**Hand-over note: visit to a residual-stress testing company**

They measure residual stress in gears, shafts and welds on their clients' sites, and want a robotic X-ray stress diffractometer on a trolley. They build and repair their own field equipment. They therefore want drawings, and to be able to change any drive, bearing or cable themselves; a sealed machine is no use to them. We would build 20 a year. It is a premium product: accuracy and uptime come before price.

What they need:

- Payload 5 kg at the robot's flange, measuring head included. The flange must be ISO 9409-1-31.5-4-M5, for their other tools.
- Parked, at most 1,300 mm long, 1,000 mm wide and 1,700 mm high, and at most 300 kg. Two people push it over workshop floors.
- A table for samples with a footprint of up to 300 × 450 mm.
- Large parts stand beside the trolley. From at least one place on each long side it must measure 350 mm outside its own footprint, at table height, with the beam upright.
- Over the middle of the table, the beam tilts ±40° about the measured spot in one plane.
- The head returns to a spot within 0.1 mm.
- Chromium radiation at 30 kV and 180 W, a 1 mm beam, diffraction angles from 130° to 160°, and 60 mm free between head and sample with the beam upright.
- One 230 V, 16 A supply, 1,800 W at most. No water connection on site.
- Dusty workshops, 10 to 35 °C.
- Robot safety to ISO 10218-1. Stops and X-ray interlocks need two channels, and must work with the guard found on site. Nothing may drop when power fails.

We are a mid-sized machine builder that cuts, forms, welds, machines, prints and assembles. Foundries, moulders, forges, platers, gear cutters, spring makers and electronics firms supply us.

The designer's answer:

**What the brief means in loads**

The worst case for the joints is the arm stretched level with 5 kg at the head's centre, 245 mm from the wrist. That alone asks 5 × 9.81 × 0.245 = 12 N m of the wrist. With the arm's own weight I estimate 50 N m at the elbow and 135 N m at the shoulder.

**Reaching past the trolley**

1. *An articulated arm, not a gantry.* To cover 350 mm beyond both sides of a 1,000 mm trolley, a gantry's beam must be 1,700 mm long. An arm folds. Tilting the beam and also turning the detector's plane takes six axes.

2. *Links of 400 and 405 mm, with a 40 mm elbow offset.* They give 400 + √(405² + 40²) = 807 mm from shoulder to wrist. The leg covers end 438 mm from the swing axis, so the outside spot lies 788 mm out. The shoulder stands 88 mm forward, and the wrist must be 175 mm above it: √(700² + 175²) = 722 mm.

3. *Arm at the rear, table in front, equipment below as ballast.* Even if arm and payload (34 kg) all hung at 895 mm, they would tip with 34 × 9.81 × 0.535 = 178 N m about the wheels. The other 216 kg hold with 763 N m.

**Six drives inside a slim arm**

4. *Strain-wave reducers with crossed roller bearings.* They have little backlash, which the 0.1 mm needs. Belts let the motors lie across the links. In line with its joint, the shoulder motor would stand 142 mm out beside the arm.

5. *Torque at each joint, N m:*

| Axis | Needed | Rated / peak |
|---|---|---|
| Swing | acceleration only | 110 / 204 |
| Shoulder | 135 | 140 / 204 |
| Elbow | 50 | 56 / 107 |
| Roll | 12 | 14 / 34 |
| Bend | 12 | 15 / 29 |
| Twist | load off its axis | 5.4 / 17 |

   The shoulder motor could give 1.91 × 121 × 0.72 = 166 N m; its reducer sets the 140. Twist can hold 5 kg at 5.4 / 49 = 0.11 m off its axis. Ball bearings (6814, 6811, 6805) carry the opposite ears of shoulder, elbow and wrist. At the shoulder's peak, twelve M4 screws on a 77 mm circle share 204 / 0.0385 = 5.3 kN, or 0.44 kN each. At a friction of 0.15 that needs 2.9 kN of preload; an M4 of class 8.8 gives about 4.

6. *A brake on every motor.* On the first five axes keys carry the torque, so a loose set screw drops nothing there. The twist's sit on flats, and their hold is to be worked out.

7. *Links sand-cast in A356.* Milled from solid, the lower arm would start as a 168 × 132 × 522 mm block of 31 kg. At 20 a year, patterns pay and die-casting tools don't. Castings need 1.5° of draft, and machining at seats, rims, openings and holes. The trunnions are turned from 7075, the roll flange and swing plate from 6061.

8. *A crushable stop on the swing.* A turret lug drives a steel slider into an aluminium tube: 5.5 kN over 24 mm take about 130 J, against an estimated 124 J at full speed. A drive that still pushes at its peak adds 204 × 0.024 / 0.063 = 78 J, so a stronger or longer tube must be worked out.

**A head that keeps its aim**

9. *Tube housing in brass.* At 30 keV, 6 mm of aluminium would pass about a sixth of the radiation; brass passes practically none. A cross-drilled bar shuts the beam, and a sensor watches it.

10. *Detector in a plane at 45° to the tube,* so that it swings clear of the tube. Its carriage takes radii of 120, 140 and 160 mm, and is clamped to an arc.

11. *The head comes off as one aligned unit.* Two cross screws hold it on the adapter's spigot, and a dowel sets its angle.

**Water, high voltage and motor leads**

12. *Motor leads inside, head services outside.* Ten leads fill 44% of the 24 mm swing sleeve, and four fill 42% of the 14 mm roll sleeve. A 12 mm high-voltage cable and two 8 mm hoses can't join them there, so they run in a 38 mm conduit through two swivelling holders.

13. *A closed water circuit.* At 1.5 l/min the tube's 210 W warm the water by 210 / (0.025 × 4,190) = 2 K. The heat exchanger is rated 400 W. Flow switch and thermostat release the X-rays, and a drip tray lies under the cooler.

**A trolley that rolls, then stands**

14. *Welded S235 tube, 40 × 40 × 4, with a 20 mm plate under the arm.* The arm's seat is milled after welding, since welding pulls the plate. The skins are 2 mm DC01, laser-cut, and folded where needed.

15. *Castors on outriggers.* Under the cabinet, their 102 mm height would lift everything; outside, they also widen the track. If the 250 kg rock on two wheels, an outrigger sees 1,230 N × 80 mm / 6,000 mm³ = 16 MPa, of the 235 at which S235 yields. Two rear floor locks press with 400 N each.

16. *Tray and shelf slide out 250 mm.* With a rear hatch, they let the buyer's fitters reach the equipment.

**Bought parts**

Motors, reducers, belts, bearings, controller, generator, X-ray tube, detector, camera, laser, cooler parts, switchgear, castors, floor locks, hinges, locks and conduit fittings.

**Making**

- Sand-cast, then milled and bored: base, turret, lower arm and covers, elbow housing, forearm, wrist.
- Turned: swing plate, roll flange, trunnions, sleeves, tool flange, adapter, collimator, shutter.
- Milled: head block, cradle, tube housing, stop slider.
- Laser-cut, and folded or machined where needed: skins, motor plates, platform, arc, carriage, brackets.
- Sawn and welded: frame. Printed: elbow cap.

**Assembly and service**

1. Weld frame and skins, mill the arm's seat, and coat.
2. Fit castors, locks, fans and sockets; slide in the loaded tray and shelf; hang the door.
3. Build the arm upward from the base. At shoulder, elbow and wrist the reducer goes in from one side, and a trunnion closes the other.
4. Thread and clamp the harness, set the first five encoders' zeros with a pin or key in the reamed holes, and close the covers.
5. Dowel and bolt the arm down. Fit the head's adapter, and set the sixth zero by it. Align the head on the bench and fit it.
6. Fit the grey box over the arm's plugs, then handle and platform. Lay the conduit, fill the cooler and prove the interlocks.

The encoder battery is changed under the grey box's lid. To change the swing or roll belt or reducer, or the reducer or ball bearing at shoulder or elbow, the harness contacts must first be drawn from their plugs or sockets. That costs uptime, so it stays open: the work must be timed, and the buyer asked whether it will do.

**Check against the brief**

The model that follows doesn't yet have the new capillary, the stronger or longer tube for the swing's stop, the arm's support, or the stops or limits on shoulder and elbow that are asked for here. They hold up its release.

- Payload 5 kg: to be tested warm. It isn't shown yet, as the shoulder has only 4% over its estimated continuous load. That load must first be worked out from the weights of links, head and conduit.
- ISO flange: met at screws, pilot, dowel and rim, which is 40 mm across. On the tool screws' circle of 31.5 mm, 8 mm counterbores for the flange's own screws would come within 0.25 mm of the rim. These screws therefore stand on a 30 mm circle, in 7.5 mm counterbores: 20 - 15 - 3.75 = 1.25 mm stay to the rim, and as much to the pilot.
- Parked size: met, 1,158 × 876 × 1,451 mm over high-voltage cable, floor locks, leg covers and conduit holder.
- Mass: met at 250 kg by budget; to be weighed.
- Pushing by two people: to be tested. Only 20 mm stay free under the raised floor locks, and 21 mm under the door's hinge screws; if sills catch them, locks and cabinet must both stand higher.
- Sample footprint: met, platform 384 × 536 mm.
- 350 mm outside: to be tested, for the conduit's slack. The links reach 438 mm.
- Tilt ±40°: to be tested, for the hoses' clearance. The links allow it: at 45°, over the table's middle and 700 mm above the floor, the wrist is 484 mm from the shoulder, of 807.
- Return within 0.1 mm: to be tested. The trolley stays on its tyres, and the floor locks press through springs, so it may sway. If it does, it needs rigid feet, which the model lacks.
- Radiation: met at 30 kV and 210 W, but the 1 mm beam is missed. The capillary's bore is 1 mm, and the beam spreads on the 70 mm to the spot. Even from a point focus, 91 mm above the tip, it grows to 1 × 161 / 91 = 1.8 mm: the bore must shrink to 91 / 161 = 0.56 mm at most, which makes exposures at least 1 / 0.56² = 3.2 times as long. A real focus widens the spot further, by 70 / 91 = 0.77 of its own width, so the bore must be set for that of the tube. To be worked out are the size and place of the focus, with the tube's maker, since a finer bore must still point at it, and the exposures that the buyer accepts. The width at the spot is then to be tested.
- Diffraction angles: met, 127° to 162° even at the longest radius.
- Free distance: met with the beam upright, 70 mm at the collimator and 67 mm at the detector's lowest corner. Tilting brings the head closer to a flat sample: 40° towards the detector, at its widest angle and shortest radius, would push its corner 101 × sin 40° - 67 × cos 40° = 14 mm into it. The controller must therefore tilt across the detector's plane, where 67 × cos 40° - 49 × sin 40° = 20 mm stay.
- Supply: to be tested. Controller (5 A) and generator (2 A) take 1,610 W, the 24 V supply about 130 and the computer 60: 1,800 W with everything at full load, which leaves no reserve, so the controller must cap the drives' current. One cord feeds it all. A plug of its own for the computer would need a second socket, which the brief doesn't promise, so links in the main switch lead the cord to the computer's breaker too.
- No site water: met.
- 10 to 35 °C and dust: filters fitted; cooling to be tested at 35 °C.
- Safety: two-channel relay, paired contactors and a guard socket are built in; the safety functions' performance level is to be worked out, and conformity tested.
- Nothing drops: brakes on all axes; to be tested.
- Repair by the owner: open until the buyer agrees to the harness work above and the drawings are made. A reducer's own bearing is changed with the reducer.
- Price: not costed.

Weak spots: each brake sits before its belt, so a torn belt would let a link sink. Before release the belts' strength must be checked at peak torque and the hours set after which they are changed. The manual must keep people from under the arm: it is swung aside before a sample is loaded, and rests on a support, which isn't in the model yet, before anyone works beneath it. Only the swing has a hard stop besides its software limits. ISO 10218-1 asks for provision on shoulder and elbow too, so hard stops or safety-rated limits must be added there. The forearm can touch the folded lower arm, and hoses and conduit narrow the travel, so the controller keeps those zones. Counted from the parked pose, it stops the elbow at 140°, the bend at -170° and the twist at 180° either way, and lets the elbow fold to -60°, or to -68° with the forearm unrolled.

design.py (build123d, millimetres) builds the pieces and their assembly, and ends with product, the parts list, where each made piece names the folder of its shop programs. Its other words: bodies: what moves as one, the first standing still; joins: how the copies of a body hold; joints: a tree, each at 0 in the pose drawn; couples: gears, screws, belts and cables; rolls: how it runs on the floor; cables: drawn only; order: each copy with the way it comes from, and how far; show: about six seconds of the product at work; along: threaded on before the wire is fixed; yearly: how many are made in a year; spec: the ratings, loads, sizes and flows of such a product; drives: what moves each axis; tools: tool points with their payload. Part 1 of 7:

FILE: design.py
"""Robotic X-ray stress diffractometer: a six-axis arm with a diffraction head, on a steel trolley."""
import math
from bisect import bisect
from collections import defaultdict, namedtuple
from contextlib import contextmanager
from functools import cache
from itertools import accumulate

from build123d import *


def corners(a, b, centre=(0, 0)):
    return [(centre[0] + i * a / 2, centre[1] + j * b / 2) for i, j in ((1, 1), (-1, 1), (-1, -1), (1, -1))]


# ================================================================ sizes
# ---- axes; the origin is on the underside of the arm's foot, on the swing axis
SHOULDER_X, SHOULDER_Z = 88, 330
LOWER_LENGTH = 400
ELBOW_OFFSET = 40
FORE_LENGTH = 405
FLANGE_DROP = 80
LEAN = 3

# ---- drives: the usual frame, pilot and bolt sizes, with the short bodies of robot motors
ShaftKey = namedtuple("ShaftKey", "width length sunk over")  # DIN 6885 A: how deep it lies in the shaft, and how far the hub's keyway goes beyond the bore
KEY_5, KEY_3, KEY_END = ShaftKey(5, 20, 3, 2.3), ShaftKey(3, 8, 1.8, 1.4), 1  # as servo motors have them, on shafts of 14 and 8
# Screened leads for robots: 4 x 0.75 mm2 and a brake pair of 0.25 for the large motors, 6 x 0.25 for the small ones (2.8 A at their peak), 3 pairs of 0.14 for an encoder.
# They are threaded with bare crimp contacts, which then snap into the motors' plugs and the two sockets of the base.
LARGE_LEAD, SMALL_LEAD, ENCODER_LEAD = 7, 5, 4
Motor = namedtuple("Motor", "square flange pilot spigot circle holes screw shaft reach stator brake encoder key lead")
MOTOR_400 = Motor(60, 6, 50, 3, 70, 4, 5, 14, 30, 68, 36, 22, KEY_5, LARGE_LEAD)
MOTOR_200 = MOTOR_400._replace(stator=52)
MOTOR_600 = MOTOR_400._replace(stator=84)
MOTOR_50 = Motor(40, 5, 30, 2.5, 46, 2, 4, 8, 18, 36, 22, 15, None, SMALL_LEAD)
MOTOR_100 = MOTOR_50._replace(stator=48, key=KEY_3)
POWER_PLUG, ENCODER_PLUG, PLUG_HEIGHT = (22, 14), (14, 10), 8  # across and along the motor; the first has six poles for 250 V
SHAFT_FLAT, ENCODER_CAP = 0.5, 0.8  # the round cap, as a share of the frame
Clamp = namedtuple("Clamp", "bundle high screw")  # a ratchet strap on a foot, drawn tight round the leads
HARNESS_CLAMP, SMALL_CLAMP, LEAD_CLAMP, CLIP = Clamp(20, 18, (19, 7)), Clamp(14, 12, (16.5, 2)), Clamp(4, 8, (9, 0)), Clamp(11, 18, (0, 0))
Reducer = namedtuple("Reducer", "flange pilot circle screw count out reach out_circle cup shaft hollow front back hub_circle hub_screw")
SIZE_25 = Reducer(110, 93, 102, 4, 12, 90, 26, 77, 31, 38, 29, 5, 12.5, 33.5, 3)
SIZE_20 = Reducer(90, 78, 84, 3, 12, 75, 25, 62, 25, 30, 21, 5, 9.5, 25.5, 3)
SIZE_17 = Reducer(80, 68, 74, 3, 8, 64, 22, 54, 21, 28, 19, 4, 12.5, 23.5, 3)
REDUCER_FLANGE = 12
BEND_FLANGE, BEND_FLANGE_T, BEND_CIRCLE, BEND_BODY, BEND_OUT, BEND_REACH, BEND_OUT_CIRCLE = 76, 3.5, 69, 62, 50, 23, 26
TWIST_FLANGE, TWIST_CIRCLE, TWIST_BODY, TWIST_OUT, TWIST_SEAT, TWIST_FACE = 58, 52, 45, 40, -68, -72
Belt = namedtuple("Belt", "pitch width rim back depth sunk")  # rim: a pulley's flange; sunk: pitch line over its teeth
HTD5, HTD3 = Belt(5, 10, 1.5, 2, 2.1, 0.57), Belt(3, 7, 1, 1.2, 1.2, 0.38)
MAIN_TEETH, ROLL_TEETH, BEND_TEETH, TWIST_TEETH = (30, 36), (25, 40), (32, 32), (20, 20)
HUB_COLLAR, HUB_PLAY, HUB_SINK = 3, 0.02, 3.5  # a pulley's collar centres it on a reducer's hollow shaft; the play is off the shaft
MITRE_TEETH, MITRE_FACE, MITRE_BACK, WRIST_SHAFT = 20, 4.3, 20.5, 8  # module 1
B6814, B6811, B6805, B688 = (70, 90, 10), (55, 72, 9), (25, 37, 7), (8, 16, 5)
PLAY = 0.04  # of a spigot in its pilot bore, off the spigot
WIDE_PLAY = 0.12  # the same, in the base's wide bore
SNUG = 0.005  # of a shaft in a small bearing, k5
TIGHT = 0.02  # of a dowel in its hole, off the hole; half of it on a trunnion's journal, k5
DOWEL_SLOT_PLAY, DOWEL_SLOT_ROOM = 0.02, 1  # across and along the slot for a dowel that stands beside a spigot or another dowel
EDGE_BREAK = 0.3  # of cut edges that a hand meets; it is milled or tumbled, and not drawn
SLIDE, FLOAT = 0.02, 0.5  # round and behind an outer ring, which slides in its H7 seat: the reducer alone locates the link
HOME_PIN, HOME_DEPTH = 3, 3  # each axis has a pair of reamed holes; a gauge pin or a key with two pins lines them up, and gives its encoder its zero again

# ---- base and turret
FOOT, FOOT_T, FOOT_BOLTS, FOOT_DOWELS = 200, 14, 160, 180
BASE_R, BASE_TOP, BASE_WALL = 88, 178, 5.5
BASE_CEILING, BASE_BORE, BASE_CIRCLE = 163, 140, 154
HOOD_CEILING, PULLEY_BAY = 168, 48  # the higher ceiling goes on over the swing motor's pulley, between two of the screws
BASE_BACK, BASE_BOX, BASE_BOX_TOP = -102, 70, 175
PLUG_PLATE_Z, PLUG_PLATE_T, PLUG_Z = 86, 5, 105
SEAL_T, SEAL_GAP = 3, 2  # foam round the plug plate, which is the front wall of the grey box
Socket = namedtuple("Socket", "y shell flange holes screw cable")
POWER_SOCKET, ENCODER_SOCKET = Socket(36, 41, 50.8, 39.7, 4, 18), Socket(-45, 20, 30, 23, 3, 12)  # the first is MIL-DTL-5015, size 28
SWING_D, SWING_TOP = 170, 199
SWING_SEAT, SWING_WEB, SWING_WELL, WELL_R = 174, 7.5, 195, 82
SWING_MOTOR_X, SWING_POST, SWING_POSTS, BRIDGE_POSTS = -60, 30, [(-41, 45), (-41, -45), (-10, 60), (-10, -60)], [(22, 56), (22, -56)]
SWING_SLACK, SWING_TAKE_UP = 4, 1  # how far the motor slides in to take the belt, and out to tension it
SWING_HOME, SWING_HOME_Z = -45, (190, 212)
# The swing's stop: at 171 degrees either way a lug of the turret meets a slider, which crushes one of two aluminium tubes.
# 5.5 kN over 24 mm take 130 J, and the stretched arm brings 124 at full speed; after a crash the tube is renewed. It is all under the skirt
STOP_CHANNEL, STOP_DEPTH, STOP_HEAD, STOP_PLAY = (58, 70.5), 12, (60, 68), 0.1  # the pairs are radii
STOP_LUG_ANGLE, STOP_HEAD_ANGLE, STOP_SLOT_ANGLE, STOP_COVER_ANGLE, STOP_COVER_T = 8, 10, 60, 120, 3
CRUSH_D, CRUSH_WALL, CRUSH_LENGTH, CRUSH_ANGLE = 10, 1, 36, 29
BRACKET_X, BRACKET_Y, BRACKET_T, BRACKET_FOOT, BASE_CLAMP_Z = 23, (-12, 26), 2, 18, 62  # it holds the harness under the swing sleeve
TURRET_CLAMP_R, TURRET_CLAMP_ANGLE, TURRET_CLAMP_LEAN = 36.5, 210, 60  # its post stands between two of the shoulder reducer's screws
SKIRT_R, SKIRT_Z, SKIRT_TOP, SKIRT_ROOF = 93, 200, 222, 209
TURRET_ROWS = [(216, -91, 91, 91, 2), (238, -90, 90, 88, 2.1), (251, -86, 90, 76, 2.3), (263, -72, 92, 61, 2.8),
               (276, -30, 101, 56, 3.3), (292, 14, 114, 54, 3.8), (325, 42, 130, 52, 4)]
TURRET_ROOM = [(221, -84, 84, 84, 2), (236, -84, 84, 82, 2.1), (248, -80, 84, 70, 2.3), (258, -67, 85, 57, 2.7),
               (270, -28, 92, 46, 3.2), (287, 16, 103, 42, 3.6), (320, 50, 122, 33, 4)]
DRUM_R, DRUM_HALF, DRUM_WALL = 54.5, 60, 8

# ---- lower arm
SHOULDER_R, ELBOW_R, WAIST_X, WAIST_R, CROWN = 66, 56, 42, (200, 120), 3
LOWER_SIDE, FORK, COVER_H = 84, 63, 22
LOWER_SEAT, LOWER_INSIDE, RIM = 72, 65, 10.5
SCOOP_FRONT = [(0, 252), (16, 247), (32, 232), (48, 203), (64, 150)]  # the floor of the scoop, x and z
SCOOP_BACK = [(0, 252), (-24, 249), (-48, 242), (-72, 228)]
THROAT_FRONT = [(0, 59), (16, 63), (32, 76), (48, 104), (71, 170)]
THROAT_BACK = [(0, 59), (-24, 62), (-48, 67), (-72, 76)]
LOWER_ROOM = [(-60, 78, 8), (0, 65, 30), (26, 76, 20), (38, 102, 30), (38, 208, 30), (25, 234, 20), (0, 247, 30), (-55, 235, 8)]
LOWER_MOTOR_X, SHOULDER_MOTOR_Z, ELBOW_MOTOR_Z = -9, 128, 195
MAIN_PLATE, MAIN_PLATE_T, MAIN_SLOTS = (74, 100), 6, (48, 82)
COVER_WALL, COVER_SEAT, COVER_SCREW_IN, COVER_SCREW_Z = 3.5, 10, 5.5, (138, 254)
COVER_BOSS_R = (6, 9)  # at the rim and at the top
RELIEF_D, RELIEF_DEPTH = 66, 0.5  # a cover is spot-faced inside, so that each pulley runs under a milled face
GASKET, GASKET_GAP = 1, 0.8
CLAMP_LEAN, CLAMPS = 11, {"+Y": (HARNESS_CLAMP, (-14, 62)), "-Y": (SMALL_CLAMP, (-8, 300))}  # of the harness
EAR_PAD, EAR_PAD_PROUD, EAR_PAD_FLANK, EAR_PAD_ANGLES = 24, 4, 40, (30, 45)  # on the far ear at the shoulder and the near one at the elbow; the angles are from the front
EAR_PAD_HOLES = 12  # between two threads in each pad, for a cable saddle

# ---- elbow housing; x runs forward from the elbow axis
ELBOW_BACK, ELBOW_FRONT, ELBOW_DRUM_R = -52, 67, 46
ELBOW_ROWS = [(ELBOW_BACK, -36, 94, 52, 3), (-20, -43, 99, 55, 3), (20, -43, 100, 56, 2.8), (48, -26, 98, 56, 2.3), (ELBOW_FRONT, -16, 96, 56, 2)]
ELBOW_ROOM = [(-41, -33, 90, 48, 3), (-20, -37, 93, 49, 3), (18, -37, 94, 50, 2.8), (35, -28, 93, 50, 2.5)]
ELBOW_CAP_ROWS = [(-90, 17, 53, 20, 2.2), (-83, -8, 74, 38, 2.5), (-69, -26, 87, 48, 2.8), (ELBOW_BACK, -36, 94, 52, 3)]
ELBOW_CAP_ROOM = [(-87, 19, 51, 18, 2.2), (-80, -6, 72, 36, 2.5), (-68, -23, 84, 45, 2.8), (ELBOW_BACK + 1, -33, 91, 49, 3)]
ELBOW_CAP_SCREWS = corners(90, 40, (0, 30))
ROLL_SEAT, ROLL_WALL, ROLL_WELL = 44, 7, 100
ROLL_MOTOR_Z, ROLL_POST = -5, 16
ROLL_HOME, ROLL_HOME_X = 165, (61, 80)
SMALL_PLATE, SMALL_PLATE_T, SMALL_SLOTS, SMALL_SLOT_AHEAD, SMALL_SLACK = (44, 70), 5, 58, 8, 2
EYE_X, EYE_Y, EYE_SEAT = 44, 40, 101
HOLDER_BOSS_X, HOLDER_BOSS_D, HOLDER_BOSS_TOP = -28, 46, 112
CAP_PLUG_AT, CAP_PLUG_TILT, CAP_PLUG_D = (-70, -12, 88), -32, 10  # a blanking plug in the cap
ELBOW_RIBS, ELBOW_RIB_Z, ELBOW_RIB_LEAN = [(-41, 51), (-15, 53.5), (3, 54)], (57, 79), 19  # x and y of each rib over the ears
ELBOW_CLAMP_AT = (-26, 33)  # on the back rim, under the cap

# ---- forearm; x runs forward from above the elbow axis
ROLL_D, ROLL_BACK, FORE_ROOT, ROOT_CIRCLE, ROOT_BORE = 109, 68, 88, 90, 50
NECK_ROWS = [(FORE_ROOT, -54, 54, 54, 2), (100, -53, 53, 53, 2.1), (130, -51, 51, 52, 2.6), (165, -49.5, 49.5, 52, 4), (188, -48, 48, 52, 5)]
NECK_ROOM = [(102, -46, 46, 31, 2.2), (130, -45, 45, 31, 3), (165, -44, 44, 30, 4), (200, -43, 43, 29, 5)]
FLUTE_X, FLUTE_Z, FLUTE_W, FLUTE_FLOOR = (104, 168), 28, 12, 38
FORE_BOX, FORE_HALF, FORE_END_R, FORE_SIDE = 180, 50, 48, 55
FORE_FORK, FORK_NOTCH = 35.5, [(325, 55), (359, 0), (325, -55)]
FORE_SEAT, FORE_BAY, FORE_INSIDE, FORE_RIM = 41, 36, 30, 9.5
BEND_MOTOR_X, TWIST_MOTOR_X = 232, 300  # the longer motor stands behind the other one's belt
FORE_PLATE_T, FORE_SCREW_X = 2, (232, 340)
SADDLE_X, SADDLE_TOP, SADDLE_T, SADDLE_THROAT, FORE_HOLDER_X = (304, 378), 51, 10, 338, 330
FORE_PAD_X, FORE_PAD_PROUD = (336, 362), 3  # under the forearm
CLIP_AT = (204, 30)  # inside the far wall; the harness twists between this clip and the clamp in the elbow

# ---- wrist; the origin is its centre
WRIST_R, WRIST_HALF, NECK_R, NOSE_R, NOSE_Z = 38, 34, 31, 33.5, (-54, -77)
WRIST_WALL, TWIST_HOME_Z = 4, (-62, -8)  # in the wrist and in the head's adapter
TOOL_D, TOOL_CIRCLE, TOOL_PILOT, TOOL_RECESS, TOOL_DOWEL = 40, 31.5, 20, 4, 5  # ISO 9409-1-31.5-4-M5
TOOL_FIXING_CIRCLE = 30  # of the flange's own screws, midway between pilot and rim

# ---- head; the origin is the middle of the tool flange
ADAPTER_D, BLOCK_TOP, BLOCK_BOTTOM = 45, -30, -125
BLOCK_X, BLOCK_Y, BLOCK_ROOF = (-24, 54), (-30, 43), 20
SPIGOT_LENGTH, CROSS_SCREW_Z = 18, (-36.5, -43.5)  # the head comes off the adapter as one aligned unit
LAMP_AT, LAMP_D, LAMP_DEPTH, BLOCK_SCREW_AT = (10, -45), 7, 16, (13, -100)
BLOCK_PORT, BLOCK_BACK_PORT = (0, -65), (6, -75)
CRADLE_X, CRADLE_FRONT, CRADLE_LIP, CRADLE_BOTTOM = (-24, 36), -38, -108, -153
HOUSING, HOUSING_BOTTOM, HOUSING_SCREWS = 50, -230, 36
TUBE_Z, TUBE_D, TUBE_END, TUBE_TIES = -197, 32, 132, (34, 66, 95)
TUBE_HEAD, TUBE_CIRCLE = 26, 41
SHUTTER_Z, SHUTTER_D, SHUTTER_PLAY, BEAM_D, SOLENOID_SCREWS = -215.5, 8, 0.2, 3, 34
SOLENOID_PILOT, SOLENOID_SEAT = 12, 2  # it keeps the bar clear of its bore
SENSOR_D, SENSOR_LENGTH, SENSOR_GAP, SENSOR_Y, SENSOR_SCREW_X, SENSOR_FLAT = 4, 20, 0.4, 8, -15, 2
HEAD_EARTH_AT = (8, -186)
LEAD_CLAMP_AT = (36, -100)  # on the block's back; it takes the pull off the earth lug
COLLIMATOR_D, COLLIMATOR_TIP, COLLIMATOR_SEAT, CAPILLARY_D = 8, -288, 9, 4
SPOT_Z = COLLIMATOR_TIP - 70
OPTICS_TURN = 45  # about the beam: the detector swings in this plane, clear of the tube at each radius
DETECTOR, WINDOW_FROM_END, RADII = (38, 62, 22), 19, (120, 140, 160)
TWO_THETA, DETECTOR_SPAN = (125, 164), 15  # what the strips cover at the shortest radius
DETECTOR_R, DETECTOR_ANGLE = RADII[1], 36  # as it is set; the angle is from the beam
HEAD_PLATE_T = 6
ARC_R, ARC_ANGLES, SLOT_R, SLOT_W, PIN_ANGLES = (152, 194), (10, 49), 163, 5.1, (-9.5, -2.5)
CAMERA, CAMERA_TILT, CAMERA_R = 30, 13.5, 226
WING_X, WING_BACK, LUG_END = -60, 35, 38  # of the cradle, for camera and head plate
LASER_TILT, LASER_R = 24, 150

# ---- trolley
BACK, FRONT, HALF = -255, 695, 318
UNDERSIDE, DECK, TABLE, SLOPE_X = 25, 508, 569, (103, 203)
SKIN, LIP = 2, 22
TUBE, TUBE_WALL = 40, 4
POST_X = (-175, 80, 615)
ARM_PLATE_X, ARM_PLATE_T, ARM_SKIM = (-250, 100), 20, 1
SERVICE_WINDOW = [(-96, 36, 8), (-52, 59, 20), (-22, 71, 20), (35, 71, 10)]  # half of it: the swing drive comes out downward
CABLE_WAY_X, MAINS_WAY_X, CABLE_WAY = -144, -211, (44, 110)  # two openings in the deck: mains and switch leads stay apart from the hoses
FAN, FAN_HOLES, GUARD, FAN_X, FAN_Z = 120, 105, 126, (170, 460), (215, 390)
AIR_SLOTS, AIR_SLOT_W, AIR_SLOT_PITCH = 8, 7, 14  # in the far side, opposite each fan
LEG_W, LEG_KNEE, LEG_TOP, LEG_DEPTH, LEG_R, LEG_T, CLEAT_Z = 120, 65, 462, (120, 48), 40, 1.5, (88, 405)
CASTOR_Y, CASTOR_H, CASTOR_HOLES, CASTOR_PLATE, WHEEL_D, TRAIL = 378, 102, 60, 8, 75, 18
DOOR_GAP, DOOR_DEPTH, DOOR_T = 2, 18, 1.5
DOOR_WINDOW_Y, DOOR_WINDOW_Z, DISPLAY_W, LOCK_Y, LOCK_Z = (-230, -92), (439, 497), 62, 265, 523
DOOR_VENTS, VENT_GRID, VENT_PITCH, VENT_D = [(100, 402), (100, 98)], (13, 6), 8, 5  # the first hole of each field; each row starts one pitch further on
HINGES, DOOR_PIVOT, KNUCKLE_D, HINGE_PIN = (-200, -70, 70, 200), (709, 31), 8.8, 4  # together they hold 16 N m, and the level door weighs 12
STAY_ON_DOOR, STAY_ON_SIDE = (704.5, 400), (675, 450)
HATCH_Y, HATCH_Z, HATCH_LAP, HATCH_T = (-150, 150), (160, 470), 18, 1.5
FLOOR_LOCK_Y, FLOOR_LOCK_LIFT, TREAD = 236, 20, (50, 90)  # two floor locks on the back, under the handle
PAD_SQUEEZE, PAD_TRAVEL = 6, 10  # a lock goes so far past the floor, and its pad's spring (100 N and 50 N a mm) then presses with 400 N
FLOOR_LOCK_STROKE = FLOOR_LOCK_LIFT + PAD_SQUEEZE
PLATFORM, PLATFORM_T, PLATFORM_X, PLATFORM_Y = (384, 536), 3, (267, 615), 250
HANDLE_X, HANDLE_Y, HANDLE_D, HANDLE_RISE, HANDLE_BEND, HANDLE_R, HANDLE_ARM = -214, 278, 28, 140, 42, 70, 100
BAR_D, BAR_HOLE, BAR_FROM_END, HANDLE_FOOT, HANDLE_FOOT_T = 20, 20.2, 26, 64, 6
BOX_HALF, BOX_TOP, BOX_BACK, BOX_R, BOX_T = 70, 686, (-240, -276), 12, 1.5
CONDUIT_D, CONDUIT_PORT, BRANCH_PORT = 38, (-152, 575), (-165, 662)
CONDUIT_FLANGE, CONDUIT_CIRCLE = 66, 56
CORD_PORTS = [(-208, 536)]
PARTITION_X, LID_LUG, LID_LUG_T = -186, (20, 25), 4  # mains lie behind the partition; hoses, plugs and battery in front of it
BOX_STOP_AT, ISOLATOR_AT = (-225, 658), (-221, 605)  # on the far cheek of the grey box, so that nothing hangs on its lid
TABLE_STOP_AT, PENDANT_AT, PENDANT_SOCKET_AT = (662, 530), (315, 400), (340, 130)  # on the far side, where the table is loaded, and as high as the cabinet allows
GUARD_SOCKET_AT, NETWORK_SOCKET_AT = (-250, 250), (-205, 250)  # on the back, for the light barrier or enclosure and the operator's computer
# The operator's station has the only reset, the X-ray key and the mode selector. It travels on the far side; on site it is screwed to the outside of the guard, at the end of its 5 m cable
STATION_AT, STATION, STATION_PITCH, STATION_CABLE = (-60, 375), (80, 190, 60), 44, 5000
STATION_SOCKET_AT, BRAKE_RELEASE_AT = (20, 350), (20, 440)
BREAKERS_AT, BREAKER_RAIL_X, BREAKER_RAIL_HALF = (-226, 400), -193, 46  # the two RCBOs look through a window in the back, where they are seen, tested and reset
LID_SCREW_X, LID_SCREW_Z = -118, 530  # a pair on top
MAINS_PLUG_AT, MAINS_PLUG_TURN = (24, -182), 185
BEACON_AT, BEACON_CIRCLE, BEACON_TURN = (58, 145), 54, 68
VEE_AT, VEE_TURN, VEE, VEE_NOTCH, VEE_RELIEF = (500, 40), 21, (85, 56, 100), 18, 3
GEAR_MODULE, GEAR_TEETH, GEAR_W, GEAR_HUB, GEAR_BORE, GEAR_GROOVE = 3, 43, 32, 86, 62, 2
SHELF_Z, SHELF_HALF = 316, 272
PULL_OUT, KEEPER, KEEPER_T, KEEPER_GAP = 250, 20, 4, 1  # tray and shelf come out so far, under keepers that their stop screws meet

PLATE_TOP = DECK - SKIN
SEAT_Z = PLATE_TOP - ARM_SKIM  # the arm stands on a seat in its plate, milled after welding through a window in the deck
INSIDE = HALF - SKIN
SILL_Z = UNDERSIDE + SKIN + TUBE

# ================================================================ modelling aids
DRAFT = 1.5
SLOPE = math.tan(math.radians(DRAFT))
PITCH = {3: 0.5, 4: 0.7, 5: 0.8, 6: 1, 8: 1.25, 10: 1.5, 12: 1.75}
CLEARANCE = {3: 3.4, 4: 4.5, 5: 5.5, 6: 6.6, 8: 9, 10: 11}
TAP_DRILL = {3: 2.5, 4: 3.3, 5: 4.2, 6: 5, 8: 6.8, 10: 8.5, 12: 10.2}
CAP_HEAD = {3: 5.5, 4: 7, 5: 8.5, 6: 10, 8: 13, 10: 16}  # ISO 4762
KEY = {3: 2.5, 4: 3, 5: 4, 6: 5, 8: 6, 10: 8}
POINT, JIG_POINT = (0.5 / math.tan(math.radians(angle / 2)) for angle in (140, 118))  # length of a drill's point for each mm of diameter
CUT = Mode.SUBTRACT

# Machined features. at: the mouths, with z out of the metal.
Holes = namedtuple("Holes", "at d depth kind through sink jig", defaults=[False])  # sink: a counterbore (d, depth) or a countersink (d,); jig: drilled by hand
Seat = namedtuple("Seat", "at steps")  # a stepped bore: (diameter, depth, lead-in) from the mouth down
Pocket = namedtuple("Pocket", "way level face depth")  # the face is drawn in the other two coordinates


def polar(r, angle):
    return r * math.cos(math.radians(angle)), r * math.sin(math.radians(angle))


def ring(count, d, first=0, centre=(0, 0)):
    return [(centre[0] + u, centre[1] + v) for u, v in (polar(d / 2, first + 360 * k / count) for k in range(count))]


def facing(way, level=0, spot=(0, 0)):
    """The frame of a face that looks along "+X" ... "-Z" at that level; spot gives the other two coordinates."""
    k, sign = "XYZ".index(way[1]), 1 if way[0] == "+" else -1
    normal = [sign * (i == k) for i in range(3)]
    return Plane((*spot[:k], level, *spot[k:]), x_dir=(0, 1, 0) if k == 0 else (1, 0, 0), z_dir=normal).location


def on(way, level, spots):
    return [facing(way, level, spot) for spot in spots]


def tapped(at, size, depth, through=False):
    return Holes(at, size, depth, "tap", through, None)


def drilled(at, d, depth, through=True, sink=None):
    return Holes(at, d, depth, "plain", through, sink)


def cleared(at, size, depth, sink=None):
    return drilled(at, CLEARANCE[size], depth, True, sink)


def reamed(at, d, depth, through=False):
    return Holes(at, d, depth, "ream", through, None)


def dowel_slot(way, level, spot, d, depth, centre=(0, 0)):
    """It points at the spigot or dowel that places the piece, and only keeps the piece from turning."""
    line = Vector(spot) - Vector(centre)
    return Pocket(way, level, oblong(d + DOWEL_SLOT_ROOM, d + DOWEL_SLOT_PLAY, spot, math.degrees(math.atan2(line.Y, line.X))), depth)


def dowel_pair(way, level, spots, d, depth, through=False):
    return [reamed(on(way, level, spots[:1]), d, depth, through), dowel_slot(way, level, spots[1], d, depth + 0.5 * through, spots[0])]


def drill_depth(row):
    """How far the drill's full diameter goes."""
    if row.through or row.kind == "plain":
        return row.depth
    return row.depth + (3 * PITCH[row.d] if row.kind == "tap" else 0.5 if row.jig else 1)


def pilot_size(row):
    return TAP_DRILL[row.d] if row.kind == "tap" else row.d - 0.2 if row.kind == "ream" else row.d


def half_section(points):
    return Face(Wire.make_polygon([(r, 0, z) for r, z in points]))


def hole_profile(row):
    r, p, deep = row.d / 2, pilot_size(row) / 2, drill_depth(row)
    mouth = [(r, 0)]
    if row.sink:
        wide = row.sink[0] / 2
        mouth = [(wide, 0), (wide, -row.sink[1]), (r, -row.sink[1])] if len(row.sink) > 1 else [(wide, 0), (r, r - wide)]
    pilot = [(p, -row.depth), (p, -deep)] if deep > row.depth else []
    return [(0, 0), *mouth, (r, -row.depth), *pilot, (0, -deep - (0 if row.through else 2 * p * (JIG_POINT if row.jig else POINT)))]


def seat_profile(steps):
    points, top = [(0, 0)], 0
    for d, depth, lead in steps:
        points += [(d / 2 + lead, -top), (d / 2, -top - lead)] if lead else [(d / 2, -top)]
        points.append((d / 2, -depth))
        top = depth
    return [*points, (0, -top)]


def machine(*features):
    """Cuts holes, stepped bores and pockets in the part that is being built."""
    for feature in features:
        if isinstance(feature, Pocket):
            floor = feature.level + (feature.depth if feature.way[0] == "-" else -feature.depth)
            prism(feature.face, feature.way[1], feature.level, floor, CUT)
        elif isinstance(feature, Seat):
            turned(seat_profile(feature.steps), feature.at, CUT)
        else:
            cutter = Solid.revolve(half_section(hole_profile(feature)), 360, Axis.Z)
            add([cutter.moved(place) for place in feature.at], mode=CUT)


def turned(points, place=Location(), mode=Mode.ADD):
    """Revolves a profile of (radius, z) points about the z of a place."""
    revolve(half_section(points).moved(place), Axis.Z.located(place), mode=mode)


def rod(d, start, end, place=Location(), mode=Mode.ADD, bore=0):
    """A cylinder or sleeve along the z of a place."""
    turned([(bore / 2, start), (d / 2, start), (d / 2, end), (bore / 2, end)], place, mode)


def outline(points):
    """A face from (x, y) corners; a third number rounds that corner."""
    with BuildSketch() as sketch:
        with BuildLine():
            Polyline(*(p[:2] for p in points), close=True)
        make_face()
        for x, y, r in (p for p in points if len(p) > 2 and p[2]):
            fillet(sketch.vertices().sort_by_distance((x, y, 0))[0], r)
    return upward(sketch.face())


def upward(face):
    return face if face.normal_at().Z > 0 else -face


def panel(u, v, r=0):
    """A rectangle between two u and two v, with corners of radius r."""
    return outline([(u[0], v[0], r), (u[1], v[0], r), (u[1], v[1], r), (u[0], v[1], r)])


def span(width, middle=0):
    return middle - width / 2, middle + width / 2


def oblong(length, width, centre=(0, 0), angle=0):
    with BuildSketch() as sketch:
        with Locations(centre):
            SlotOverall(length, width, rotation=angle)
    return sketch.face()


def hexagon(flats):
    return outline(ring(6, flats / math.cos(math.pi / 6)))


def prism(face, axis, start, end, mode=Mode.ADD, place=Location()):
    """Extrudes a face, drawn in the other two coordinates, along an axis."""
    plane = {"X": Plane.YZ.offset(start), "Y": Plane.XZ.offset(-start), "Z": Plane.XY.offset(start)}[axis]
    way = toward(place, [math.copysign(axis == name, end - start) for name in "XYZ"])
    extrude((plane * face).moved(place), abs(end - start), dir=way, mode=mode)


def block(x, y, z, r=0, along="Z", mode=Mode.ADD, place=Location()):
    """A box between two x, two y and two z, with its edges along one axis rounded."""
    sides = [x, y, z]
    length = sides.pop("XYZ".index(along))
    prism(panel(*sides, r), along, *length, mode, place)


def toward(place, way=(0, 0, 1)):
    """A direction of a placed frame, as the product sees it."""
    return (place * Pos(*way)).position - place.position


def side_view(shape, y):
    """A wire or face drawn in (x, z), stood up at that y."""
    return Plane.XZ.offset(-y) * shape


def bent(points, thickness, radius):
    """The section of a bent sheet. The points run along one face, with the metal on their left."""
    ways = [(Vector(b) - Vector(a)).normalized() for a, b in zip(points, points[1:])]
    lefts = [Vector(-w.Y, w.X) for w in ways]
    near, far = [], []
    for k, point in enumerate(points):
        a, b = lefts[max(k - 1, 0)], lefts[min(k, len(lefts) - 1)]
        other = Vector(point) + (a + b) * (thickness / (1 + a.dot(b)))
        turn = a.cross(b).Z
        radii = (0, 0) if abs(turn) < 1e-9 else (radius + thickness, radius)[::1 if turn > 0 else -1]
        near.append((*point, radii[0]))
        far.append((other.X, other.Y, radii[1]))
    return outline(near + far[::-1])


def section(x, y0, y1, half, n):
    """A link's outline across X: y0 to y1 at the parting, from which both halves draw. n: 2 an ellipse, 6 nearly square."""
    y, wide, lean, edges = (y0 + y1) / 2, (y1 - y0) / 2, SLOPE * half, []
    for high in (half, -half):
        turns = [k * math.pi / 400 for k in range(401)]
        rise = [abs(math.sin(t)) ** (2 / n) if 0 < k < 400 else 0 for k, t in enumerate(turns)]
        fine = [Vector(x, y + (wide - lean * r) * math.copysign(abs(math.cos(t)) ** (2 / n), math.cos(t)), high * r) for t, r in zip(turns, rise)]
        run = [0, *accumulate((b - a).length for a, b in zip(fine, fine[1:]))]
        spots = [(bisect(run, s := run[-1] * k / 12) - 1, s) for k in range(1, 12)]
        points = [fine[0], *(fine[i] + (fine[i + 1] - fine[i]) * ((s - run[i]) / (run[i + 1] - run[i])) for i, s in spots), fine[-1]]
        ways = [Vector(0, -lean, way * high).normalized() * (run[-1] / 12) for way in (1, -1)]
        edges.append(Edge.make_spline(points, ways, parameters=list(range(13)), scale=False))
    return Wire(edges)


def even(rows):
    """Rows at even steps, on curves that pass through the given ones and never overshoot them."""
    steps = [math.hypot(b[0] - a[0], max(abs(v - u) for u, v in zip(a[1:4], b[1:4]))) for a, b in zip(rows, rows[1:])]
    rates = [[(v - u) / h for u, v in zip(a, b)] for a, b, h in zip(rows, rows[1:], steps)]
    slopes = [rates[0], *([2 * p * q / (p + q) if p * q > 0 else 0 for p, q in zip(a, b)] for a, b in zip(rates, rates[1:])), rates[-1]]
    out, count = [], 2 * len(rows)
    for i in range(count):
        s, k = i * sum(steps) / (count - 1), 0
        while k < len(steps) - 1 and s > steps[k]:
            s, k = s - steps[k], k + 1
        t, h = s / steps[k], steps[k]
        out.append([(1 + 2 * t) * (1 - t) ** 2 * a + t * (1 - t) ** 2 * h * p + t * t * (3 - 2 * t) * b + t * t * (t - 1) * h * q
                    for a, b, p, q in zip(rows[k], rows[k + 1], slopes[k], slopes[k + 1])])
    return out


def body(rows, at):
    """A smooth solid through rows of (along, from, to, half width in y, fullness)."""
    return Solid.make_loft([at * section(*row) for row in even(rows)])


LYING = Plane((0, 0, 0), x_dir=(1, 0, 0), z_dir=(0, -1, 0))  # rows run along x and give z from and to
STANDING = Plane((0, 0, 0), x_dir=(0, 0, 1), z_dir=(0, 1, 0))  # rows run up z and give x from and to


# ================================================================ standard parts
def shank(size, length):
    tip = min(0.12 * size, 0.6)
    return [(size / 2, tip - length), (size / 2 - tip, -length), (0, -length)]


def make_cap_screw(size, length):
    r = CAP_HEAD[size] / 2
    with BuildPart() as part:
        turned([(0, size), (r - 0.09 * size, size), (r, 0.9 * size), (r, 0), (size / 2, 0), *shank(size, length)])
        prism(hexagon(KEY[size]), "Z", 0.45 * size, size, CUT)
    return part.part


def make_button_screw(size, length):
    r, high = 0.95 * size, 0.55 * size
    with BuildPart() as part:
        turned([(0, high), (0.39 * size, high), (0.66 * size, 0.7 * high), (0.86 * size, 0.4 * high), (r, 0.15 * high), (r, 0), (size / 2, 0), *shank(size, length)])
        prism(hexagon(0.62 * size), "Z", 0.3 * high, high, CUT)
    return part.part


def make_countersunk_screw(size, length):
    with BuildPart() as part:
        turned([(0, 0), (1.12 * size, 0), (size / 2, -0.62 * size), *shank(size, length)])
        prism(hexagon(0.62 * size), "Z", -0.44 * size, 0, CUT)
    return part.part


def make_set_screw(size, length):
    with BuildPart() as part:
        turned([(0, 0), (size / 2, 0), *shank(size, length)])
        prism(hexagon(size / 2), "Z", -0.5 * size, 0, CUT)
    return part.part


def make_nut(size, flats, high):
    with BuildPart() as part:
        extrude(hexagon(flats), high)
        Hole(size / 2)
    return part.part


STUD_FLANGE = 0.8


def make_stud(size, length):
    """ISO 13918 PT; its flange is welded to the sheet."""
    flange = size / 2 + 0.75
    with BuildPart() as part:
        turned([(0, 0), (flange, 0), (flange, STUD_FLANGE), (size / 2, STUD_FLANGE), *((r, -z) for r, z in shank(size, length))])
    return part.part


def make_clinch_nut():
    """M4."""
    with BuildPart() as part:
        turned([(2, -0.9), (2.7, -0.9), (2.7, 0), (3.95, 0), (3.95, 2), (2, 2)])
    return part.part


def make_dowel(d, length):
    with BuildPart() as part:
        turned([(0, 0), (0.4 * d, 0), (d / 2, 0.1 * d), (d / 2, length - 0.1 * d), (0.4 * d, length), (0, length)])
    return part.part


def make_spacer(d, bore, length):
    with BuildPart() as part:
        rod(d, 0, length, bore=bore)
    return part.part


STAND_OFF_THREAD = 8


def make_stand_off(size, flats, length):
    """It stands on z = 0, with a stud below and a thread in its top."""
    with BuildPart() as part:
        extrude(hexagon(flats), length)
        turned([(0, 0), (size / 2, 0), *shank(size, STAND_OFF_THREAD)])
        machine(tapped([Pos(0, 0, length)], size, STAND_OFF_THREAD))
    return part.part


def make_bearing_ring(sizes, outer):
    bore, outside, width = sizes
    split = bore + 0.32 * (outside - bore)
    with BuildPart() as part:
        rod(outside, 0, width, bore=split + 0.1) if outer else rod(split, 0, width, bore=bore)
        chamfer(part.edges().filter_by(GeomType.CIRCLE).group_by(SortBy.RADIUS)[-1 if outer else 0], 0.3)
    return part.part


def make_eye_bolt():
    """DIN 580 M8."""
    with BuildPart() as part:
        with Locations(facing("+Y", 0, (0, 18))):
            Torus(14, 4)
        turned([(0, 6), (7, 6), (10, 3), (10, 0), (4, 0), *shank(8, 13)])
    return part.part


def make_grommet(cable=6):
    """For a 10 hole."""
    with BuildPart() as part:
        turned([(cable / 2, 1.5), (5.5, 1.5), (6.5, 0), (5.04, 0), (5.04, -5), (cable / 2, -5)])
    return part.part


CLAMP_FOOT = 5


def strap(c):
    """The leads run through it along y."""
    rod(c.bundle + 3, -3, 3, facing("+Y", 0, (0, c.high)))
    rod(c.bundle, -5, 5, facing("+Y", 0, (0, c.high)), CUT)


def make_harness_clamp(c):
    """It stands on z = 0."""
    x, y = c.screw
    with BuildPart() as part:
        block((-6, x + 4.5), (min(y - 4.5, -3), y + 4.5), (0, CLAMP_FOOT), 2)
        block(span(0.6 * c.bundle), span(6), (0, c.high))
        strap(c)
        machine(cleared(on("+Z", CLAMP_FOOT, [c.screw]), 4, CLAMP_FOOT))
    return part.part


CLIP_THREAD = tapped([facing("-Z")], 4, 7)


def make_harness_clip():
    """A strap on a post, which is screwed on from behind."""
    with BuildPart() as part:
        rod(9, 0, CLIP.high - 2)
        strap(CLIP)
        machine(CLIP_THREAD)
    return part.part


def make_key(key):
    with BuildPart() as part:
        extrude(oblong(key.length, key.width, angle=90), key.width)
    return part.part


def key_place(key, shaft, end):
    """The floor of the keyway, in the +x side of a shaft that ends at that level."""
    return facing("+X", shaft / 2 - key.sunk, (0, end - KEY_END - key.length / 2))


def keyway(key, shaft, end):
    prism(oblong(key.length, key.width, angle=90), "Z", 0, key.width, CUT, key_place(key, shaft, end))


# ================================================================ motors, reducers and belts (bought)
def motor_bolts(m):
    return ring(m.holes, m.circle, 45)


def motor_plugs(m):
    """Where the power and brake socket and the encoder socket stand along the motor."""
    return -m.stator + 8, -m.stator - m.brake - m.encoder / 2


def motor_section(m):
    """The square frame, with its corners taken off for the screws."""
    a, b = m.square / 2, 0.19 * m.square
    return outline([(a, b), (b, a), (-b, a), (-a, b), (-a, -b), (-b, -a), (b, -a), (a, -b)])


def make_motor_stator(m):
    with BuildPart() as part:
        block(span(m.square), span(m.square), (-m.flange, 0), 3)
        prism(motor_section(m), "Z", -m.stator, -m.flange)
        rod(m.pilot - PLAY, 0, m.spigot)
        block((m.square / 2, m.square / 2 + PLUG_HEIGHT), span(POWER_PLUG[0]), span(POWER_PLUG[1], motor_plugs(m)[0]), 2, "X")
        rod(m.square / 2 + 1, -m.stator, -m.flange - 2, mode=CUT)
        rod(m.shaft + 0.1, -m.flange - 2, m.spigot, mode=CUT)
        machine(cleared(on("-Z", -m.flange, motor_bolts(m)), m.screw, m.flange))
    return part.part


def make_motor_rotor(m):
    with BuildPart() as part:
        turned([(0, m.reach), (m.shaft / 2 - 0.5, m.reach), (m.shaft / 2, m.reach - 0.5), (m.shaft / 2, -m.flange - 2.1), (m.square / 4, -m.flange - 2.1),
                (m.square / 4, 0.1 - m.stator), (m.shaft / 2, 0.1 - m.stator), (m.shaft / 2, -m.stator - m.brake - 5), (0, -m.stator - m.brake - 5)])
        if m.key:
            keyway(m.key, m.shaft, m.reach)
        else:
            block((m.shaft / 2 - SHAFT_FLAT, m.shaft), span(m.shaft), (m.reach / 2, m.reach), mode=CUT)
    return part.part


def make_motor_brake(m):
    with BuildPart() as part:
        prism(motor_section(m), "Z", -m.brake, 0)
        Hole(m.shaft / 2 + 0.05)
    return part.part


def make_motor_encoder(m):
    with BuildPart() as part:
        rod(ENCODER_CAP * m.square, -m.encoder, 0)
        fillet(part.faces().sort_by(Axis.Z)[0].edges(), 2)
        block((m.square / 4, m.square / 2 + PLUG_HEIGHT), span(ENCODER_PLUG[0]), span(ENCODER_PLUG[1], -m.encoder / 2), 2, "X")
        rod(m.shaft + 2, -6, 0, mode=CUT)
    return part.part


def flange_bolts(s, centre=(0, 0)):
    return ring(s.count, s.circle, 180 / s.count, centre)


def output_bolts(s, centre=(0, 0)):
    return ring(s.count, s.out_circle, 180 / s.count, centre)


def hub_bolts(s):
    return ring(4, s.hub_circle, 45)


def make_flexspline(s):
    """The flange, with the outer ring of the crossed roller bearing and the thin hat of the flexspline."""
    with BuildPart() as part:
        turned([(s.shaft / 2 + 0.05, REDUCER_FLANGE), (s.flange / 2 - 0.5, REDUCER_FLANGE), (s.flange / 2 - PLAY / 2, REDUCER_FLANGE - 0.5), (s.flange / 2 - PLAY / 2, 0), (s.pilot / 2 - PLAY / 2, 0),
                (s.pilot / 2 - PLAY / 2, -4), (s.out / 2 + 0.05, -4), (s.out / 2 + 0.05, 7), (s.cup + 0.4, 7), (s.cup + 0.4, 7 - s.reach), (s.cup - 0.4, 7 - s.reach),
                (s.cup - 0.4, 7), (s.shaft / 2 + 0.05, 7)])
        machine(cleared(on("+Z", REDUCER_FLANGE, flange_bolts(s)), s.screw, REDUCER_FLANGE))
    return part.part


def circular_spline_holes(s):
    return tapped(on("-Z", -s.reach, output_bolts(s)), s.screw, 2.5 * s.screw + 2)


def make_circular_spline(s):
    """The circular spline, with the inner ring of the crossed roller bearing."""
    with BuildPart() as part:
        turned([(s.cup + 0.5, 6.9), (s.out / 2 - PLAY / 2, 6.9), (s.out / 2 - PLAY / 2, 0.5 - s.reach), (s.out / 2 - 0.5, -s.reach), (s.shaft / 2 + 0.05, -s.reach),
                (s.shaft / 2 + 0.05, 6 - s.reach), (s.cup + 0.5, 6 - s.reach)])
        machine(circular_spline_holes(s))
    return part.part


def wave_generator_holes(s):
    return [tapped(on(way, level, hub_bolts(s)), s.hub_screw, 8) for way, level in (("+Z", REDUCER_FLANGE + s.front), ("-Z", -s.reach - s.back))]


def make_wave_generator(s):
    with BuildPart() as part:
        rod(s.shaft - HUB_PLAY, -s.reach - s.back, REDUCER_FLANGE + s.front, bore=s.hollow)
        rod(2 * s.cup - 1, 7 - s.reach, 16 - s.reach, bore=s.hollow)
        machine(*wave_generator_holes(s))
    return part.part


BEND_BOLTS, BEND_OUT_BOLTS, TWIST_BOLTS = ring(8, BEND_CIRCLE), ring(8, BEND_OUT_CIRCLE), ring(6, TWIST_CIRCLE)
TOOL_FIXING = ring(4, TOOL_FIXING_CIRCLE)[1:]
PULLEY_LEVEL = 4  # over the floor of the forearm's ear
BEND_OUTPUT_HOLES = tapped(on("-Z", -BEND_REACH, BEND_OUT_BOLTS), 3, 8)
TWIST_OUTPUT_HOLES = tapped(on("-Z", TWIST_FACE, TOOL_FIXING), 4, 8)


def make_bend_flexspline():
    with BuildPart() as part:
        turned([(WRIST_SHAFT / 2 + 0.05, BEND_FLANGE_T), (BEND_FLANGE / 2, BEND_FLANGE_T), (BEND_FLANGE / 2, 0), (BEND_BODY / 2 - PLAY / 2, 0), (BEND_BODY / 2 - PLAY / 2, -14),
                (BEND_OUT / 2 + 0.05, -14), (BEND_OUT / 2 + 0.05, -2), (WRIST_SHAFT / 2 + 0.05, -2)])
        machine(cleared(on("+Z", BEND_FLANGE_T, BEND_BOLTS), 3, BEND_FLANGE_T))
    return part.part


def make_bend_output():
    with BuildPart() as part:
        rod(BEND_OUT - PLAY, -BEND_REACH, -2.1)
        rod(BEND_OUT - 6, -11, -2.1, mode=CUT)
        machine(BEND_OUTPUT_HOLES)
    return part.part


def make_bend_input():
    end = PULLEY_LEVEL + pulley_width(HTD3)
    with BuildPart() as part:
        turned([(0, end), (WRIST_SHAFT / 2, end), (WRIST_SHAFT / 2, -2.1), (BEND_OUT / 2 - 3.1, -2.1), (BEND_OUT / 2 - 3.1, -10.9), (0, -10.9)])
        keyway(KEY_3, WRIST_SHAFT, end)
    return part.part


def make_twist_case():
    with BuildPart() as part:
        turned([(WRIST_SHAFT / 2 + 0.05, -MITRE_BACK - 0.5), (11, -MITRE_BACK - 0.5), (11, -41), (TWIST_BODY / 2 - PLAY / 2, -41), (TWIST_BODY / 2 - PLAY / 2, TWIST_SEAT),
                (TWIST_FLANGE / 2 - 0.2, TWIST_SEAT), (TWIST_FLANGE / 2 - 0.2, TWIST_SEAT - 3.5), (TWIST_OUT / 2 + 0.05, TWIST_SEAT - 3.5), (TWIST_OUT / 2 + 0.05, -46),
                (WRIST_SHAFT / 2 + 0.05, -46)])
        machine(cleared(on("-Z", TWIST_SEAT - 3.5, TWIST_BOLTS), 3, 3.5))
    return part.part


def make_twist_output():
    with BuildPart() as part:
        rod(TWIST_OUT, TWIST_FACE, -46.1)
        rod(TWIST_OUT - 6, -56, -46.1, mode=CUT)
        machine(TWIST_OUTPUT_HOLES, Seat(facing("-Z", TWIST_FACE), [(TOOL_PILOT / 2, 4, 0.3)]))
    return part.part


def make_twist_input():
    with BuildPart() as part:
        turned([(0, -9), (WRIST_SHAFT / 2, -9), (WRIST_SHAFT / 2, -46.1), (TWIST_OUT / 2 - 3.1, -46.1), (TWIST_OUT / 2 - 3.1, -55.9), (0, -55.9)])
        block((WRIST_SHAFT / 2 - SHAFT_FLAT, WRIST_SHAFT), span(WRIST_SHAFT), (-19, -9), mode=CUT)
    return part.part


def pulley_width(belt):
    return belt.width + 2 * belt.rim


def pulley_radius(belt, teeth):
    return teeth * belt.pitch / math.tau - belt.sunk


def set_screw_hole(r, level, bore, size):
    return tapped([facing("+X", r, (0, level))], size, r - bore / 2 + 1, True)


def toothed_wheel(belt, teeth, flanged=True):
    """An HTD pulley before it is bored. A motor's has no flanges, and slips into the belt."""
    r, width = pulley_radius(belt, teeth), pulley_width(belt)
    with BuildPart() as part:
        with BuildSketch(Plane.XY.offset(belt.rim)):
            Circle(r)
            with PolarLocations(r - belt.depth + 0.3 * belt.pitch, teeth):
                Circle(0.3 * belt.pitch, mode=CUT)
        extrude(amount=belt.width)
        if flanged:
            rod(2 * r + 5, 0, belt.rim)
            rod(2 * r + 5, width - belt.rim, width)
        else:
            rod(2 * (r - belt.depth) - 0.5, 0, width)
    return part.part


# On each axis that weight can run down, keys carry the torque from the brake to the reducer. A boss reaches back to the motor, and
# a cover or wall stands close before the shaft's end, so that a pulley stays on its key even with its set screws loose.
Pulley = namedtuple("Pulley", "belt teeth bore key boss screw lengths flanged")  # boss: diameter and length; lengths: of its set screws

PULLEYS = {"Motor pulley": Pulley(HTD5, MAIN_TEETH[0], MOTOR_400.shaft, KEY_5, (30, 13), 4, (6, 8), False),
           "Roll motor pulley": Pulley(HTD3, ROLL_TEETH[0], WRIST_SHAFT, KEY_3, (16, 3), 3, (4,), False),
           "Bend motor pulley": Pulley(HTD3, BEND_TEETH[0], WRIST_SHAFT, KEY_3, (16, 6), 3, (8,), False),
           "Bend pulley": Pulley(HTD3, BEND_TEETH[1], WRIST_SHAFT, KEY_3, None, 3, (8,), True),
           "Twist motor pulley": Pulley(HTD3, TWIST_TEETH[0], WRIST_SHAFT, None, None, 3, (4,), False),
           "Wrist pulley": Pulley(HTD3, TWIST_TEETH[1], WRIST_SHAFT, None, None, 3, (4,), True)}


def pulley_holes(p):
    """The first set screw bears on the key or the flat; where there are two, they stand square to each other in the boss."""
    r, level = (p.boss[0] / 2, -p.screw) if p.lengths[1:] else (pulley_radius(p.belt, p.teeth), pulley_width(p.belt) / 2)
    row = set_screw_hole(r, level, p.bore, p.screw)
    return row._replace(at=[Rot(0, 0, 90 * k) * row.at[0] for k in range(len(p.lengths))])


def make_pulley(p):
    with BuildPart() as part:
        add(toothed_wheel(p.belt, p.teeth, p.flanged))
        if p.boss:
            rod(p.boss[0], -p.boss[1], 0)
        Hole(p.bore / 2)
        if p.key:
            block((0, p.bore / 2 + p.key.over), span(p.key.width), span(4 * pulley_width(p.belt)), mode=CUT)
        machine(pulley_holes(p))
    return part.part


def make_hub_pulley(belt, teeth, s):
    """It is centred on a reducer's hollow shaft, and screwed to its end."""
    width, r = pulley_width(belt), s.shaft / 2
    with BuildPart() as part:
        add(toothed_wheel(belt, teeth))
        Hole((s.hollow - 1) / 2)
        turned([(r, 0), (r + 3, 0), (r + 3, -HUB_COLLAR), (r + 0.5, -HUB_COLLAR), (r, 0.5 - HUB_COLLAR)])
        rod(s.hub_circle + CAP_HEAD[s.hub_screw] + 1, width - HUB_SINK, width, mode=CUT)
        machine(cleared(on("+Z", width, hub_bolts(s)), s.hub_screw, width))
    return part.part


def make_belt(belt, teeth, distance):
    """From the reducer's pulley at the origin to the motor's on +x; its teeth are left off."""
    small, large = (pulley_radius(belt, n) for n in teeth)
    angle = math.degrees(math.acos((large - small) / distance))

    def loop(grow):
        a, b = Vector(polar(large + grow, angle)), Vector(distance, 0) + Vector(polar(small + grow, angle))
        c, d = Vector(b.X, -b.Y), Vector(a.X, -a.Y)
        return Wire([Edge.make_line(a, b), Edge.make_three_point_arc(b, (distance + small + grow, 0), c), Edge.make_line(c, d), Edge.make_three_point_arc(d, (-large - grow, 0), a)])

    with BuildPart() as part:
        prism(Face(loop(belt.back), [loop(0)]), "Z", belt.rim + 0.5, belt.rim + belt.width - 0.5)
    return part.part


def belt_name(belt, teeth, distance):
    length = 2 * distance + sum(teeth) * belt.pitch / 2 + ((teeth[1] - teeth[0]) * belt.pitch / math.tau) ** 2 / distance
    return f"toothed belt HTD {belt.pitch * round(length / belt.pitch)}-{belt.pitch}M-{belt.width - 1}"


def involute_gap(module, teeth, backlash, steps=4):
    """One flank of a tooth gap, from the root out, as (radius, angle from the gap's middle)."""
    pitch = module * teeth / 2
    base = pitch * math.cos(math.radians(20))
    roll = lambda r: math.tan(a := math.acos(min(base / r, 1))) - a
    low = max(base, pitch - 1.25 * module)
    radii = [pitch - 1.25 * module] * (low > pitch - 1.25 * module) + [low + (pitch + 1.1 * module - low) * k / steps for k in range(steps + 1)]
    return [(r, math.pi / (2 * teeth) + backlash / (2 * pitch) + roll(r) - roll(pitch)) for r in radii]


MITRE_SCREW_Z = 16


def make_mitre_gear():
    """The origin is the cone's apex."""
    r, root2 = MITRE_TEETH / 2, math.sqrt(2)
    heel = lambda u, v: Vector(r + v / root2, u, r - v / root2)
    toe = 1 - MITRE_FACE / (r * root2)
    flank = [(radius * math.sin(a), radius * math.cos(a) - r * root2) for radius, a in involute_gap(1, MITRE_TEETH * root2, 0.1)]
    gap = [heel(u, v) for u, v in flank] + [heel(-u, v) for u, v in flank[::-1]]
    cutter = Solid.make_loft([Wire.make_polygon([p * f for p in gap]) for f in (toe - 0.05, 1.05)], True)
    tip, foot = heel(0, 1), heel(0, -2.5)
    with BuildPart() as part:
        turned([(WRIST_SHAFT / 2, foot.Z * toe), (foot.X * toe, foot.Z * toe), (tip.X * toe, tip.Z * toe), (tip.X, tip.Z), (foot.X, foot.Z), (foot.X, MITRE_BACK - 0.5),
                (5.2, MITRE_BACK - 0.5), (5.2, MITRE_BACK), (WRIST_SHAFT / 2, MITRE_BACK)])
        add([cutter.rotate(Axis.Z, 360 * k / MITRE_TEETH) for k in range(MITRE_TEETH)], mode=CUT)
        machine(set_screw_hole(foot.X, MITRE_SCREW_Z, WRIST_SHAFT, 3))
    return part.part


# ================================================================ base and turret
SWING_BOLTS = ring(8, BASE_CIRCLE, 22.5)
FOOT_DOWEL_AT = ring(2, FOOT_DOWELS, 90)
PLUG_PLATE_SCREWS = corners(96, 132, (0, PLUG_PLATE_Z))
SPOT_FACE = 1.6
SWING_UNDER = SWING_SEAT - SWING_WEB
SHOULDER_AT = (SHOULDER_X, SHOULDER_Z)


def home_hole(frame, angle, r, level, rough=0):
    """A mastering hole in a round face about the z of a frame. rough: how much further out a cast face may lie."""
    return reamed([frame * Rot(0, 0, angle) * facing("+X", r + rough, (0, level))], HOME_PIN, HOME_DEPTH + rough)._replace(jig=True)


SWING_HOME_HOLES = home_hole(Location(), SWING_HOME, SWING_D / 2, SWING_HOME_Z[0]), home_hole(Location(), SWING_HOME, SKIRT_R, SWING_HOME_Z[1], 1)


@cache
def base_skin():
    box = lambda z: Pos(0, 0, z) * panel((BASE_BACK, 0), span(2 * (BASE_BOX - z * SLOPE)))
    with BuildPart() as part:
        with BuildSketch():
            RectangleRounded(FOOT, FOOT, 18)
        extrude(amount=FOOT_T, taper=DRAFT)
        fillet(part.faces().sort_by(Axis.Z)[-1].edges(), 2)
        revolve(Plane.XZ * outline([(0, 1), (BASE_R + 7, 1), (BASE_R + 7, FOOT_T - 1), (BASE_R, FOOT_T + 1, 6), (BASE_R - 3.4, 160), (BASE_R - 4.6, 162),
                                    (BASE_R - 5, BASE_TOP), (0, BASE_TOP)]), Axis.Z)
        hood = Solid.make_loft([box(z).outer_wire() for z in (0, BASE_BOX_TOP)], True)
        add(hood.fillet(5, hood.edges().filter_by(Axis.X).group_by(Axis.Z)[-1]))
    return part.part


@cache
def base_room():
    """Open below, where the motor goes in."""
    with BuildPart() as part:
        revolve(Plane.XZ * outline([(0, 0), (BASE_R - BASE_WALL, 0), (BASE_R - BASE_WALL - 3.6, BASE_CEILING, 6), (0, BASE_CEILING)]), Axis.Z)
        wide = BASE_BOX - BASE_WALL
        prism(outline([(-wide, 0), (wide, 0), (wide - 4, HOOD_CEILING, 5), (4 - wide, HOOD_CEILING, 5)]), "X", BASE_BACK + 6, -84)
        prism(outline([(-wide, 0), (wide, 0), (wide - 4, BASE_CEILING, 5), (4 - wide, BASE_CEILING, 5)]), "X", -84, -40)
        bay = PULLEY_BAY / 2
        prism(outline([(-bay, BASE_CEILING), (bay, BASE_CEILING), (bay - 1, HOOD_CEILING, 3), (1 - bay, HOOD_CEILING, 3)]), "X", -84, SWING_MOTOR_X)
    return part.part


def base_cuts():
    return [Seat(facing("+Z", BASE_TOP), [(BASE_BORE, BASE_TOP - BASE_CEILING + 1, 0.5)]),
            tapped(on("+Z", BASE_TOP, SWING_BOLTS), 5, 10),
            drilled(on("+Z", FOOT_T, corners(FOOT_BOLTS, FOOT_BOLTS)), 18, SPOT_FACE),
            cleared(on("-Z", 0, corners(FOOT_BOLTS, FOOT_BOLTS)), 10, FOOT_T),
            reamed(on("-Z", 0, FOOT_DOWEL_AT), 6, 9),
            Pocket("-X", BASE_BACK, panel(span(120), span(112, PLUG_PLATE_Z), 9), 7),
            tapped(on("-X", BASE_BACK, PLUG_PLATE_SCREWS), 4, 6, True)]


def make_base():
    with BuildPart() as part:
        add(base_skin())
        add(base_room(), mode=CUT)
        machine(*base_cuts())
    return part.part


def swing_plate_profile():
    """Its outside, from the top face round to the lower one, and its bore from the top down."""
    r, spigot = SWING_D / 2, (BASE_BORE - WIDE_PLAY) / 2
    outside = [(r - 1, SWING_TOP), (r, SWING_TOP - 1), (r, BASE_TOP + 1), (r - 1, BASE_TOP), (spigot, BASE_TOP), (spigot, SWING_UNDER + 1), (spigot - 1, SWING_UNDER)]
    bore = [(WELL_R, SWING_TOP), (WELL_R, SWING_WELL), (SIZE_25.out / 2 + 0.5, SWING_WELL), (SIZE_25.out / 2, SWING_WELL - 0.5), (SIZE_25.out / 2, SWING_SEAT), (30, SWING_SEAT), (30, SWING_UNDER)]
    return outside, bore


CRUSH_R, STOP_FLOOR = STOP_CHANNEL[0] + (CRUSH_D + STOP_PLAY) / 2, SWING_WELL - STOP_DEPTH
STOP_SCREWS = [polar(r, 180 + angle) for r, angle in ((68, -54), (76, 0), (68, 54))]


def stop_arc(r, angle):
    """About the back of the base, from the far side to the near one."""
    return Edge.make_three_point_arc(polar(r, 180 - angle), (-r, 0), polar(r, 180 + angle))


def stop_sector(radii, angles):
    inner, outer = (stop_arc(r, angle) for r, angle in zip(radii, angles))
    return upward(Face(Wire([inner, Edge.make_line(inner @ 1, outer @ 1), outer, Edge.make_line(outer @ 0, inner @ 0)])))


def tube_end(r, side):
    """The angle at which a circle passes a crush tube's outer end (side = 1) or inner end (-1)."""
    return CRUSH_ANGLE + side * math.degrees(math.asin((CRUSH_LENGTH / 2 + STOP_PLAY) / r))


def wedge(radii, angle, middle):
    return outline([polar(r, middle + side * angle / 2) for r, side in zip((*radii, *radii[::-1]), (-1, -1, 1, 1))])
